Hand-over note: clear, sterile, single-use 96-well round-bottom microplate

I visited a group of test laboratories that run settling and clumping assays. They fill plates by hand and by robot, read them from above and below, then bin them. They want 1,000,000 a year.

**Must fit their equipment (ANSI/SLAS 1 to 4)**
- Footprint 127.76 x 85.48 mm, ±0.25. Height 14.35 mm, ±0.25, with nothing over 0.75 mm above the top face.
- Foot flange 2.41 mm high, ±0.38, at least 1.27 mm wide and unbroken.
- Body above the flange 122.5 to 124.5 x 80.5 to 82.3 mm, for lids and grippers.
- Wells at 9 mm pitch, 8 rows of 12. A1 is 14.38 mm from the left edge and 11.24 mm from the back edge, and must be easy to find.

**Use**
- Working fill 200 µl; at least 275 µl to the brim.
- A clear view at least 3.5 mm across under each well.
- Adhesive foil must seal each well separately. A hand presses it on with 80 N.
- Grippers squeeze the long sides at mid-height with 20 N, on pads 20 mm wide.
- Plates stack on each other and on other makers' standard plates, engaging by at least 1 mm. Robots set them down up to 1 mm off centre. Well bottoms must not touch the plate below.
- Some sites spin plates at 2,000 g with 60 µl a well. Their buckets have flat floors, and they will fit inserts if we specify them.
- A barcode label, 80 x 5 mm, goes on a long side and must not stand proud.
- 4 to 37 °C, water and buffers, an occasional wipe with dilute alcohol.
- Empty mass 40 g at most, for freight and waste.

**Price and shop**
They will pay if we can make it for €0.40, wrapped and sterile. We are a clean-room plastics moulder. Our toolroom builds two-plate moulds and cannot make gates that shear themselves off. There is no assembly labour on that line.

---

**What the standards leave open**

The standards fix the outside and the well grid. I still choose the well shape, the structure between the wells, the underside and the material.

Three loads matter: 20 N on the long walls, 80 N down on the top, and the centrifuge. I rate the plate a little higher, for 26 N, 100 N and 2,250 g, but work the sums at the brief's figures. I take clear polystyrene as breaking near 45 MPa and allow 0.6 of that, 27 MPa.

**One skin instead of a block or a tray**

A solid block with 96 holes would hold about 116 cm³ of plastic, or 122 g. That is three times the mass limit, and it would cool slowly. A thermoformed tray is light, but each 7 mm mouth would have to stretch into about 207 mm² of well wall from 38 mm² of sheet. It would thin more than five times, partly where the reader looks. A well tray joined to a separate frame needs assembly labour that the line does not have.

So the plate is one injection moulding: a 1.5 mm deck, 96 thin cups hanging from it, and a 1.5 mm skirt down to the flange. It comes to about 33 cm³, which at 1.05 g/cm³ is 35 g.

The material is medical polystyrene. Polypropylene is too hazy for reading through. Polycarbonate is clear and stands hotter sterilising, but nobody here needs that and it costs more. Polystyrene takes gamma sterilising in the wrapper, water, buffers and a quick alcohol wipe.

**Wells that fit a 9 mm pitch**

Each well is 7 mm at the mouth and 10 mm deep, with a 2.5° taper that runs without a step into a hemisphere of 3.2 mm radius. The hemisphere holds 69 µl and the taper 240 µl, so the brim is near 310 µl. A 200 µl fill stands about 7.1 mm deep and leaves 2.9 mm for shaking. A 6 mm mouth at the same depth and taper would hold only about 225 µl. At 8 mm, neighbouring cups would run into each other.

The cup wall is 0.7 mm. Just under the deck that leaves about 0.8 mm for the tips of the mould steel, beside the webs that will join neighbouring cups. A 1 mm wall would leave under 0.2 mm, which is no tool at all.

The mouths are rounded at R0.6 to lead tips in. That leaves 0.85 mm of flat land between wells for the foil.

**Carrying a hand on the deck**

Take the 80 N harshly, as a line load along the middle of a deck that spans 78 mm between the long walls. The moment is 80 x 78 / 4 = 1,560 N·mm. Midway between two rows, a bare 1.5 mm deck has a section modulus of about 40 mm³ over the well field. That gives 39 MPa, which is too much.

Thickening the deck costs mass. Instead, 172 thin webs tie each cup to its neighbours. They taper from 0.9 mm at the deck to 0.75 mm at their lower edge and are 8.55 mm deep. The same section rises to about 247 mm³ and the stress falls to 6 MPa.

The webs stop 4.3 mm above the resting plane, just above the lowest part of the cups. Seen from below, a circle 4.3 mm across stays clear in the middle of every well.

**The squeeze on the long walls**

A gripper pad at mid-height pushes 5.7 mm below the underside of the deck. The wall is thinnest, 1.1 mm, in the band above the label. If the load spreads at 45° to 31 mm of wall, the stress there is 20 x 5.7 / (31 x 1.1² / 6) = 18 MPa, with no help counted from the flange.

Four gusset ribs, two on each long side, also tie the walls to the deck. They sit midway between outer wells, where there is room, and reach 5 mm in.

**Stacking inside the flange**

The hollow under the deck opens at 120.5 x 78.5 mm. That is smaller than any standard plate top, so without more shaping the plates would only sit loose on each other. A step in the flange, 124.8 x 82.6 mm and 1.5 mm deep, takes the largest top with over 0.1 mm to spare a side.

On the largest tops this step alone would catch an error of only 0.15 mm. A lead-in 0.6 mm wide would raise that to 0.75 mm, still short of the robots' 1 mm. So the lead-in is 0.9 mm wide and catches 0.15 + 0.9 = 1.05 mm. It lies at 45°, because at 30° to the vertical it would be 1.56 mm deep, more than the step itself. On our own plates it catches about 1.7 mm across the width.

The smallest tops could slide so far into one corner that their far edges miss the step by about 0.1 mm, and the plate above would tilt. Eight ribs inside the skirt, two on each wall, carry the step 1.1 mm further in. Those edges then keep about 1 mm of bearing, less their own rounding. The ribs run up to the deck so that they draw, and stand clear of the label panel.

Four pips, 0.3 mm high, on the deck's corners carry the plate above. Engagement is then 1.2 mm, and the cups hang 2.45 mm above the deck below.

**The centrifuge**

Plate and liquid weigh 41 g, so at 2,000 g they press down with about 800 N. If the plate rests on its flange alone, I estimate peaks of 30 to 40 MPa, over my limit. Carrying that would take at least a rib at every column, for a load that only some sites apply.

Those sites accept inserts, so I specify a pad 108 x 72 x 3.65 mm. It fits inside the skirt and touches the cups just as the flange meets the bucket floor.

**Label and orientation**

The front wall has a panel 102 mm long and 0.2 mm deep, with a 0.4 mm deep band along its top. On the deck, 12 column ticks and 8 row ticks sit in the margins, with an arrowhead in the corner pointing at A1. There are also two shallow writing fields. All of these are sunk, and they lie outside the wells so the foil seals on flat land.

**Moulding it with this toolroom**

The mould parts on the resting plane. The upper half carries 96 polished pins and forms the outside. The lower half forms the cups, webs, ribs and stacking step. Everything but the gate draws straight: 1° on the skirt, 2.5° in the wells, 0.5° on the webs and stacking ribs. The label panel runs out through the deck's edge so that it draws too.

A gate on the deck would leave its scar under the foil. I put one edge gate, 1.2 x 2.4 mm, in the middle of the front panel. The farthest flange corner is about 120 mm away as the plastic flows, or 80 deck thicknesses. A self-shearing gate is not available, so a cutter trims the runner. The stub left behind stands proud of the panel but stays below the skirt's face. Steel beneath it would catch as the mould opens, so that part of the wall is formed by a small slide.

**From press to box**

Nothing is bought in for the plate except resin, and nothing is assembled. The order is mould, trim the gate, cool flat, inspect, wrap, box and irradiate.

**Check against the brief**

- Footprint, flange and grid: met at nominal size. The flange is at least 1.9 mm wide. Tolerances are to be tested on first shots.
- Height: met, 14.35 mm, with pips 0.3 mm above.
- Body: met, 123.5 x 81.5 mm at the foot and 123.1 x 80.7 mm at the deck across the label band.
- A1 easy to find: met by the arrowhead. The ticks carry no letters or numbers, so users count.
- Brim volume: met, about 310 µl.
- View from below: met, 4.3 mm, though the round bottom bends light.
- Foil: 0.85 mm of land; the seal is to be tested. The sheet must stay inside the corner pips, so 118 x 76 mm at most; I still have to ask the laboratories what size they use.
- 80 N press: met by estimate, 6 MPa. A press on one small spot is to be tested.
- 20 N squeeze: not shown yet. The plain wall reaches 18 MPa of the 27 MPa allowed, but that leaves out the notch at the foot of the band, a sharp corner on the stretched outer face. It needs a radius, and its peak stress worked out, before the mould is cut.
- Stacking on our own plates: met, 1.2 mm engagement and 1.7 mm catch. With the upper plate slid fully into one corner, one pip keeps only about 0.1 mm of bearing. If shrinkage takes that, the corner drops by up to 0.3 mm; a full stack must be tried that way, and the bearing widened if it leans.
- Stacking on other makers' plates: met at nominal size. Engagement is at least 1.25 mm, the step less its R0.25 blend, and the cups hang at least 2.15 mm above the top below. On the largest standard tops the lead-in catches 0.15 + 0.9 = 1.05 mm. That leaves 0.46 mm of the flange's foot at the corners, and its filling and strength are to be tested. So is the catch, since shrinkage could use up the spare 0.05 mm. The largest tops also need corners of about R1.1 or more to enter; we must ask the laboratories whether any of theirs are sharper. On the smallest tops, the ribs inside the skirt hold up a plate slid fully into a corner; the stack is to be tested.
- 2,000 g: to be tested, on the pad only. Without it, keep to 500 g.
- Label: met. There is 6.3 mm of height below the gate stub, and the recess takes a label up to 0.2 mm thick.
- Temperature and liquids: met by the material. Most solvents craze it, and it cannot be autoclaved.
- Mass: met, 35 g.
- €0.40: not costed. One piece, one common resin and no assembly serve it, but resin, press time, trimming, wrap and irradiation have to be added up before the mould is ordered.
- 1,000,000 a year: not shown. Running without a stop, one cavity would need a plate every 31 s; the real cycle and working hours must settle the number of cavities.
- Sterile: open until the dose and the wrap's seal are validated.

design.py (build123d, millimetres) builds the pieces and their assembly, and ends with product, the parts list, where each made piece names the folder of its shop programs. Its other words: bodies: what moves as one, the first standing still; order: each copy with the way it comes from, and how far; yearly: how many are made in a year; spec: the ratings, loads, sizes and flows of such a product.

FILE: design.py
"""96-well round-bottom microplate: one moulding of clear polystyrene."""

from math import cos, radians, sin, tan

from build123d import *


# Footprint, height and short flange to ANSI/SLAS 1, 2 and 3 (SBS plate)
LENGTH, WIDTH, HEIGHT = 127.76, 85.48, 14.35
FLANGE_H, FLANGE_R = 2.41, 3.2

# Skirt, which a lid goes over: an SBS top from its foot to the deck
SKIRT_L, SKIRT_W, SKIRT_R = 123.5, 81.5, 1
DRAFT, EDGE_R = 1, 0.3
WALL = 1.5  # deck and skirt
INSIDE_R = 0.6  # the skirt's inside corners
BLEND_R = 0.25  # inside edges under the deck, at the gusset ribs and at the flange's step

# Stacking recess in the flange, which takes any SBS top up to 124.5 x 82.3
RECESS_L, RECESS_W, RECESS_H, RECESS_R = 124.8, 82.6, 1.5, 1.5
LEAD, LEAD_ANGLE = 0.9, 45  # lead-in all round its mouth

# Wells of 0.3 ml, placed to ANSI/SLAS 4 (wells 96)
COLUMNS, ROWS, PITCH = 12, 8, 9
WELL_D, MOUTH_R = 7, 0.6
WELL_DEPTH, WELL_TAPER = 10, 2.5  # ends in a hemisphere
CUP_WALL = 0.7
WEB_T, WEB_Z = 0.9, 4.3  # thin webs tie the cups together and leave the middle of each bottom clear
WEB_DRAFT = 0.5

# Gusset ribs from the long walls to the deck between the outer wells
RIB_Z, RIB_L = 7, 5
RIB_T, RIB_TOE = 0.9, 0.5
FRONT_RIB_X, BACK_RIB_X = 4 * PITCH, 3 * PITCH

# Stacking ribs inside the skirt carry the recess's step further in, under the smallest SBS tops
STEP_RIB_L, STEP_RIB_X, STEP_RIB_Y = 1, 6 * PITCH, 3 * PITCH

# Label panel in the front wall, with a deeper band along its top
PANEL_L, BAND_H = 102, 3
PANEL_DEPTH, BAND_DEPTH = 0.2, 0.4

# Stub of the gate, under the band: it is trimmed to below the skirt's face, clear of lid and nest
GATE_W, GATE_H = 1.2, 2.4
GATE_STUB, GATE_DRAFT = 0.1, 3

# Marking fields sunk into the deck: centre, size, depth; the front one is shallow, where a pinch bends the deck
FIELDS = [((57.5, 0), (3.6, 22), 0.25), ((0, -37.6), (29, 2.2), 0.1)]
FIELD_R = 0.8

MARK_X, MARK_Y = -56.5, 37.6
TICK_L, TICK_W, ARROW_R = 2.4, 0.6, 2
MARK_DEPTH, MARK_DRAFT = 0.2, 10

# Pips on the deck's corners carry the next plate of a stack
PIP_D, PIP_H, PIP_INSET, PIP_DRAFT = 1.3, 0.3, 1, 10

SKIRT_H = HEIGHT - FLANGE_H
UNDER_DECK, CUP_Z = HEIGHT - WALL, HEIGHT - WELL_DEPTH - CUP_WALL
LEAN = SKIRT_H * tan(radians(DRAFT))
DECK_L, DECK_W = SKIRT_L - 2 * LEAN, SKIRT_W - 2 * LEAN
GRID_L, GRID_W = (COLUMNS - 1) * PITCH, (ROWS - 1) * PITCH
GATE_Z = HEIGHT - BAND_H - GATE_H
GATE_Y = PANEL_DEPTH - GATE_STUB - DECK_W / 2 - (HEIGHT - GATE_Z) * tan(radians(DRAFT))
GRIP = [0, -DECK_W / 2, HEIGHT / 2]


def well_form(skin, top):
    """The inside of a well grown by skin, from the height top down: a taper that blends into a hemisphere."""
    taper = radians(WELL_TAPER)
    ball_r = (WELL_D / 2 * cos(taper) - WELL_DEPTH * sin(taper)) / (1 - sin(taper))
    centre = HEIGHT - WELL_DEPTH + ball_r
    top_r = (ball_r + skin) / cos(taper) + (top - centre) * tan(taper)
    with BuildPart() as form:
        with BuildSketch(Plane.XZ):
            with BuildLine():
                bottom = CenterArc((0, centre), ball_r + skin, -90, 90 - WELL_TAPER)
                Polyline(bottom @ 1, (top_r, top), (0, top), bottom @ 0)
            make_face()
        revolve(axis=Axis.Z)
    return form.part.rotate(Axis.Z, 45)  # its seam lies between the webs


def rib_form():
    """A gusset under the deck, rooted in the back wall."""
    depth = UNDER_DECK - RIB_Z
    with BuildPart() as form:
        with BuildSketch(Plane.XY.offset(UNDER_DECK)), Locations((0, DECK_W / 2 - WALL / 2)):
            Rectangle(RIB_T, RIB_L + WALL / 2, align=(Align.CENTER, Align.MAX))
        extrude(amount=-depth, taper=DRAFT)
        foot = form.faces().sort_by(Axis.Z)[0]
        chamfer(foot.edges().sort_by(Axis.Y)[0], RIB_L - WALL / 2, depth - RIB_TOE, reference=foot)
    return form.part


def level(part, z):
    """The edges that lie flat at the height z."""
    return part.edges().filter_by_position(Axis.Z, z - 0.01, z + 0.01).filter_by(Plane.XY)


def make_plate():
    cup, well, rib = well_form(CUP_WALL, UNDER_DECK), well_form(0, HEIGHT), rib_form()
    deck = Plane.XY.offset(HEIGHT)
    with BuildPart() as plate:
        # Flange and skirt
        with BuildSketch():
            RectangleRounded(LENGTH, WIDTH, FLANGE_R)
        extrude(amount=FLANGE_H, taper=DRAFT)
        fillet(level(plate, FLANGE_H), EDGE_R)
        with BuildSketch(Plane.XY.offset(FLANGE_H)):
            RectangleRounded(SKIRT_L, SKIRT_W, SKIRT_R)
        extrude(amount=SKIRT_H, taper=DRAFT)
        fillet(plate.edges(Select.LAST).group_by(Axis.Z)[0], BLEND_R)
        fillet(level(plate, HEIGHT), EDGE_R)

        # Label panel, blended into the flange, with its band and the gate's stub
        for depth, height in (PANEL_DEPTH, SKIRT_H), (BAND_DEPTH, BAND_H):
            with BuildSketch(deck), Locations((0, depth - DECK_W / 2)):
                Rectangle(PANEL_L, WALL, align=(Align.CENTER, Align.MAX))
            extrude(amount=-height, taper=DRAFT, mode=Mode.SUBTRACT)
        fillet(level(plate, FLANGE_H).filter_by(Axis.X).sort_by_distance((0, 0, 0))[0], BLEND_R)
        with BuildSketch(Plane.XZ.offset(-GATE_Y)), Locations((0, GATE_Z)):
            Trapezoid(GATE_W, GATE_H, 90 - GATE_DRAFT, align=(Align.CENTER, Align.MIN))
        extrude(amount=-WALL / 2)

        # Stacking recess with its lead-in, and the hollow under the deck
        with BuildSketch():
            RectangleRounded(RECESS_L, RECESS_W, RECESS_R)
        extrude(amount=RECESS_H, taper=DRAFT, mode=Mode.SUBTRACT)
        fillet(level(plate, RECESS_H), BLEND_R)
        foot = plate.faces().sort_by(Axis.Z)[0]
        chamfer(foot.inner_wires().edges(), LEAD, angle=90 - LEAD_ANGLE, reference=foot)
        with BuildSketch(Plane.XY.offset(RECESS_H)):
            RectangleRounded(SKIRT_L - 2 * WALL, SKIRT_W - 2 * WALL, INSIDE_R)
        extrude(amount=UNDER_DECK - RECESS_H, taper=DRAFT, mode=Mode.SUBTRACT)

        # Ribs
        with GridLocations(2 * BACK_RIB_X, 0, 2, 1):
            add(rib)
        roots = plate.edges(Select.NEW)
        with GridLocations(2 * FRONT_RIB_X, 0, 2, 1):
            add(rib, rotation=(0, 0, 180))
        roots += plate.edges(Select.NEW)
        fillet(roots.filter_by_position(Axis.Z, RIB_Z + 1, UNDER_DECK - 1) + level(plate, UNDER_DECK), BLEND_R)

        # Stacking ribs, from within the deck down to the recess's step
        with BuildSketch(Plane.XY.offset(HEIGHT - WALL / 2)):
            with GridLocations(2 * STEP_RIB_X, DECK_W - 2 * WALL, 2, 2):
                Rectangle(RIB_T, 2 * STEP_RIB_L)
            with GridLocations(DECK_L - 2 * WALL, 2 * STEP_RIB_Y, 2, 2):
                Rectangle(2 * STEP_RIB_L, RIB_T)
        extrude(amount=RECESS_H + WALL / 2 - HEIGHT, taper=WEB_DRAFT)

        # Marking fields, ticks, the arrowhead at A1 and the corner pips
        for centre, size, depth in FIELDS:
            with BuildSketch(deck), Locations(centre):
                RectangleRounded(*size, FIELD_R)
            extrude(amount=-depth, taper=MARK_DRAFT, mode=Mode.SUBTRACT)
        with BuildSketch(deck):
            with Locations((MARK_X, 0)), GridLocations(0, PITCH, 1, ROWS):
                Rectangle(TICK_L, TICK_W)
            with Locations((0, MARK_Y)), GridLocations(PITCH, 0, COLUMNS, 1):
                Rectangle(TICK_W, TICK_L)
            with Locations((MARK_X, MARK_Y)):
                RegularPolygon(ARROW_R, 3, rotation=-45)
        extrude(amount=-MARK_DEPTH, taper=MARK_DRAFT, mode=Mode.SUBTRACT)
        with BuildSketch(deck), GridLocations(DECK_L - 2 * PIP_INSET, DECK_W - 2 * PIP_INSET, 2, 2):
            Circle(PIP_D / 2)
        extrude(amount=PIP_H, taper=PIP_DRAFT)

        # Webs along the columns and rows
        for plane, count, length in (Plane.XZ, COLUMNS, GRID_W), (Plane.YZ, ROWS, GRID_L):
            with BuildSketch(plane), Locations((0, UNDER_DECK)), GridLocations(PITCH, 0, count, 1):
                Trapezoid(WEB_T, UNDER_DECK - WEB_Z, 90 - WEB_DRAFT, rotation=180, align=(Align.CENTER, Align.MIN))
            extrude(amount=length / 2, both=True)

        # Cups, blended into the deck, and the wells in them
        with GridLocations(PITCH, PITCH, COLUMNS, ROWS):
            add(cup)
            fillet(plate.edges(Select.LAST).group_by(Axis.Z)[-1], BLEND_R)
            add(well, mode=Mode.SUBTRACT)
        fillet(plate.edges(Select.LAST).group_by(Axis.Z)[-1], MOUTH_R)
    return plate.part


if __name__ == "__main__":
    plate = make_plate()
    assembly = Compound(children=[
        Location((0, 0, 0)) * plate,  # Plate-1
    ])

product = {
    "name": "96-well round-bottom microplate",
    "yearly": 1000000,
    "pieces": {"Plate": {"folder": "plate", "material": "PS medical", "finish": "clear"}},
    "bodies": {"plate": ["Plate-1"]},
    "order": [{"put": ["Plate-1"]}],
    "spec": {
        "size": [LENGTH, WIDTH, HEIGHT + PIP_H],
        "grams": 35,
        "mates": [["Plate-1", "SBS plate"], ["Plate-1", "SBS top"], ["Plate-1", "wells 96"], ["Plate-1", "pitch 9"]],
        "wetted": ["Plate-1"],
        "meets": ["water"],
        "range_c": [-20, 50],
        "rcf": 2250,
        "loads": [
            {"on": "Plate-1", "newtons": 26, "way": [0, 1, 0], "at": GRIP},  # a gripper's squeeze
            {"on": "Plate-1", "newtons": 100, "way": [0, 0, -1], "at": [0, 0, HEIGHT]},  # a hand pressing foil on
        ],
        "acts": [
            {"act": "plate grip", "mate": "gripper", "grip": "Plate-1", "at": GRIP, "by": ["stiffness of skirt, ribs and deck"],
             "curve": [[0, 0], [0.08, 10], [0.16, 20]], "source": "worked"},
            {"act": "lift", "mate": "bench", "grip": "Plate-1", "at": GRIP, "by": ["weight"],
             "curve": [[0, 0], [0.5, 0.35], [30, 0.35]], "source": "worked"},
            {"act": "plate in nest", "mate": "SBS nest", "grip": "Plate-1", "at": GRIP, "by": ["the nest's spring rubbing on the flange"],
             "curve": [[0, 0], [1, 3], [2, 1.5], [3.8, 1.5], [4, 5]], "source": "guessed, within the usual 1 to 25 N"},
            {"act": "pipette into a well", "mate": "pipette tip", "hold": "Plate-1", "at": [-GRID_L / 2, GRID_W / 2, HEIGHT], "by": ["the tip touching the bottom"],
             "curve": [[0, 0], [WELL_DEPTH - 0.1, 0], [WELL_DEPTH, 1]], "source": "guessed"},
            {"act": "plate lid", "mate": "SBS lid", "hold": "Plate-1", "at": GRIP, "by": ["weight of the lid"],
             "curve": [[0, 0], [0.5, 0.2], [10, 0.2]], "source": "worked"},
            {"act": "seal peel", "mate": "sealing foil", "hold": "Plate-1", "at": [DECK_L / 2, 0, HEIGHT], "by": ["adhesive"],
             "curve": [[0, 0], [5, 12], [15, 7], [110, 7], [116, 12], [DECK_L, 0]], "source": "guessed, within the usual 5 to 40 N"},
            {"act": "lift off a stack", "mate": "plate below", "grip": "Plate-1", "at": GRIP, "by": ["weight"],
             "curve": [[0, 0], [0.1, 0.35], [10, 0.35]], "source": "worked"},
            {"act": "lift off the centrifuge adapter", "grip": "Plate-1", "at": GRIP, "by": ["weight"],
             "mate": f"bucket adapter: a pad {COLUMNS * PITCH} x {ROWS * PITCH} x {CUP_Z:.2f} that carries the cups",
             "curve": [[0, 0], [0.1, 0.35], [10, 0.35]], "source": "worked"},
        ],
    },
}
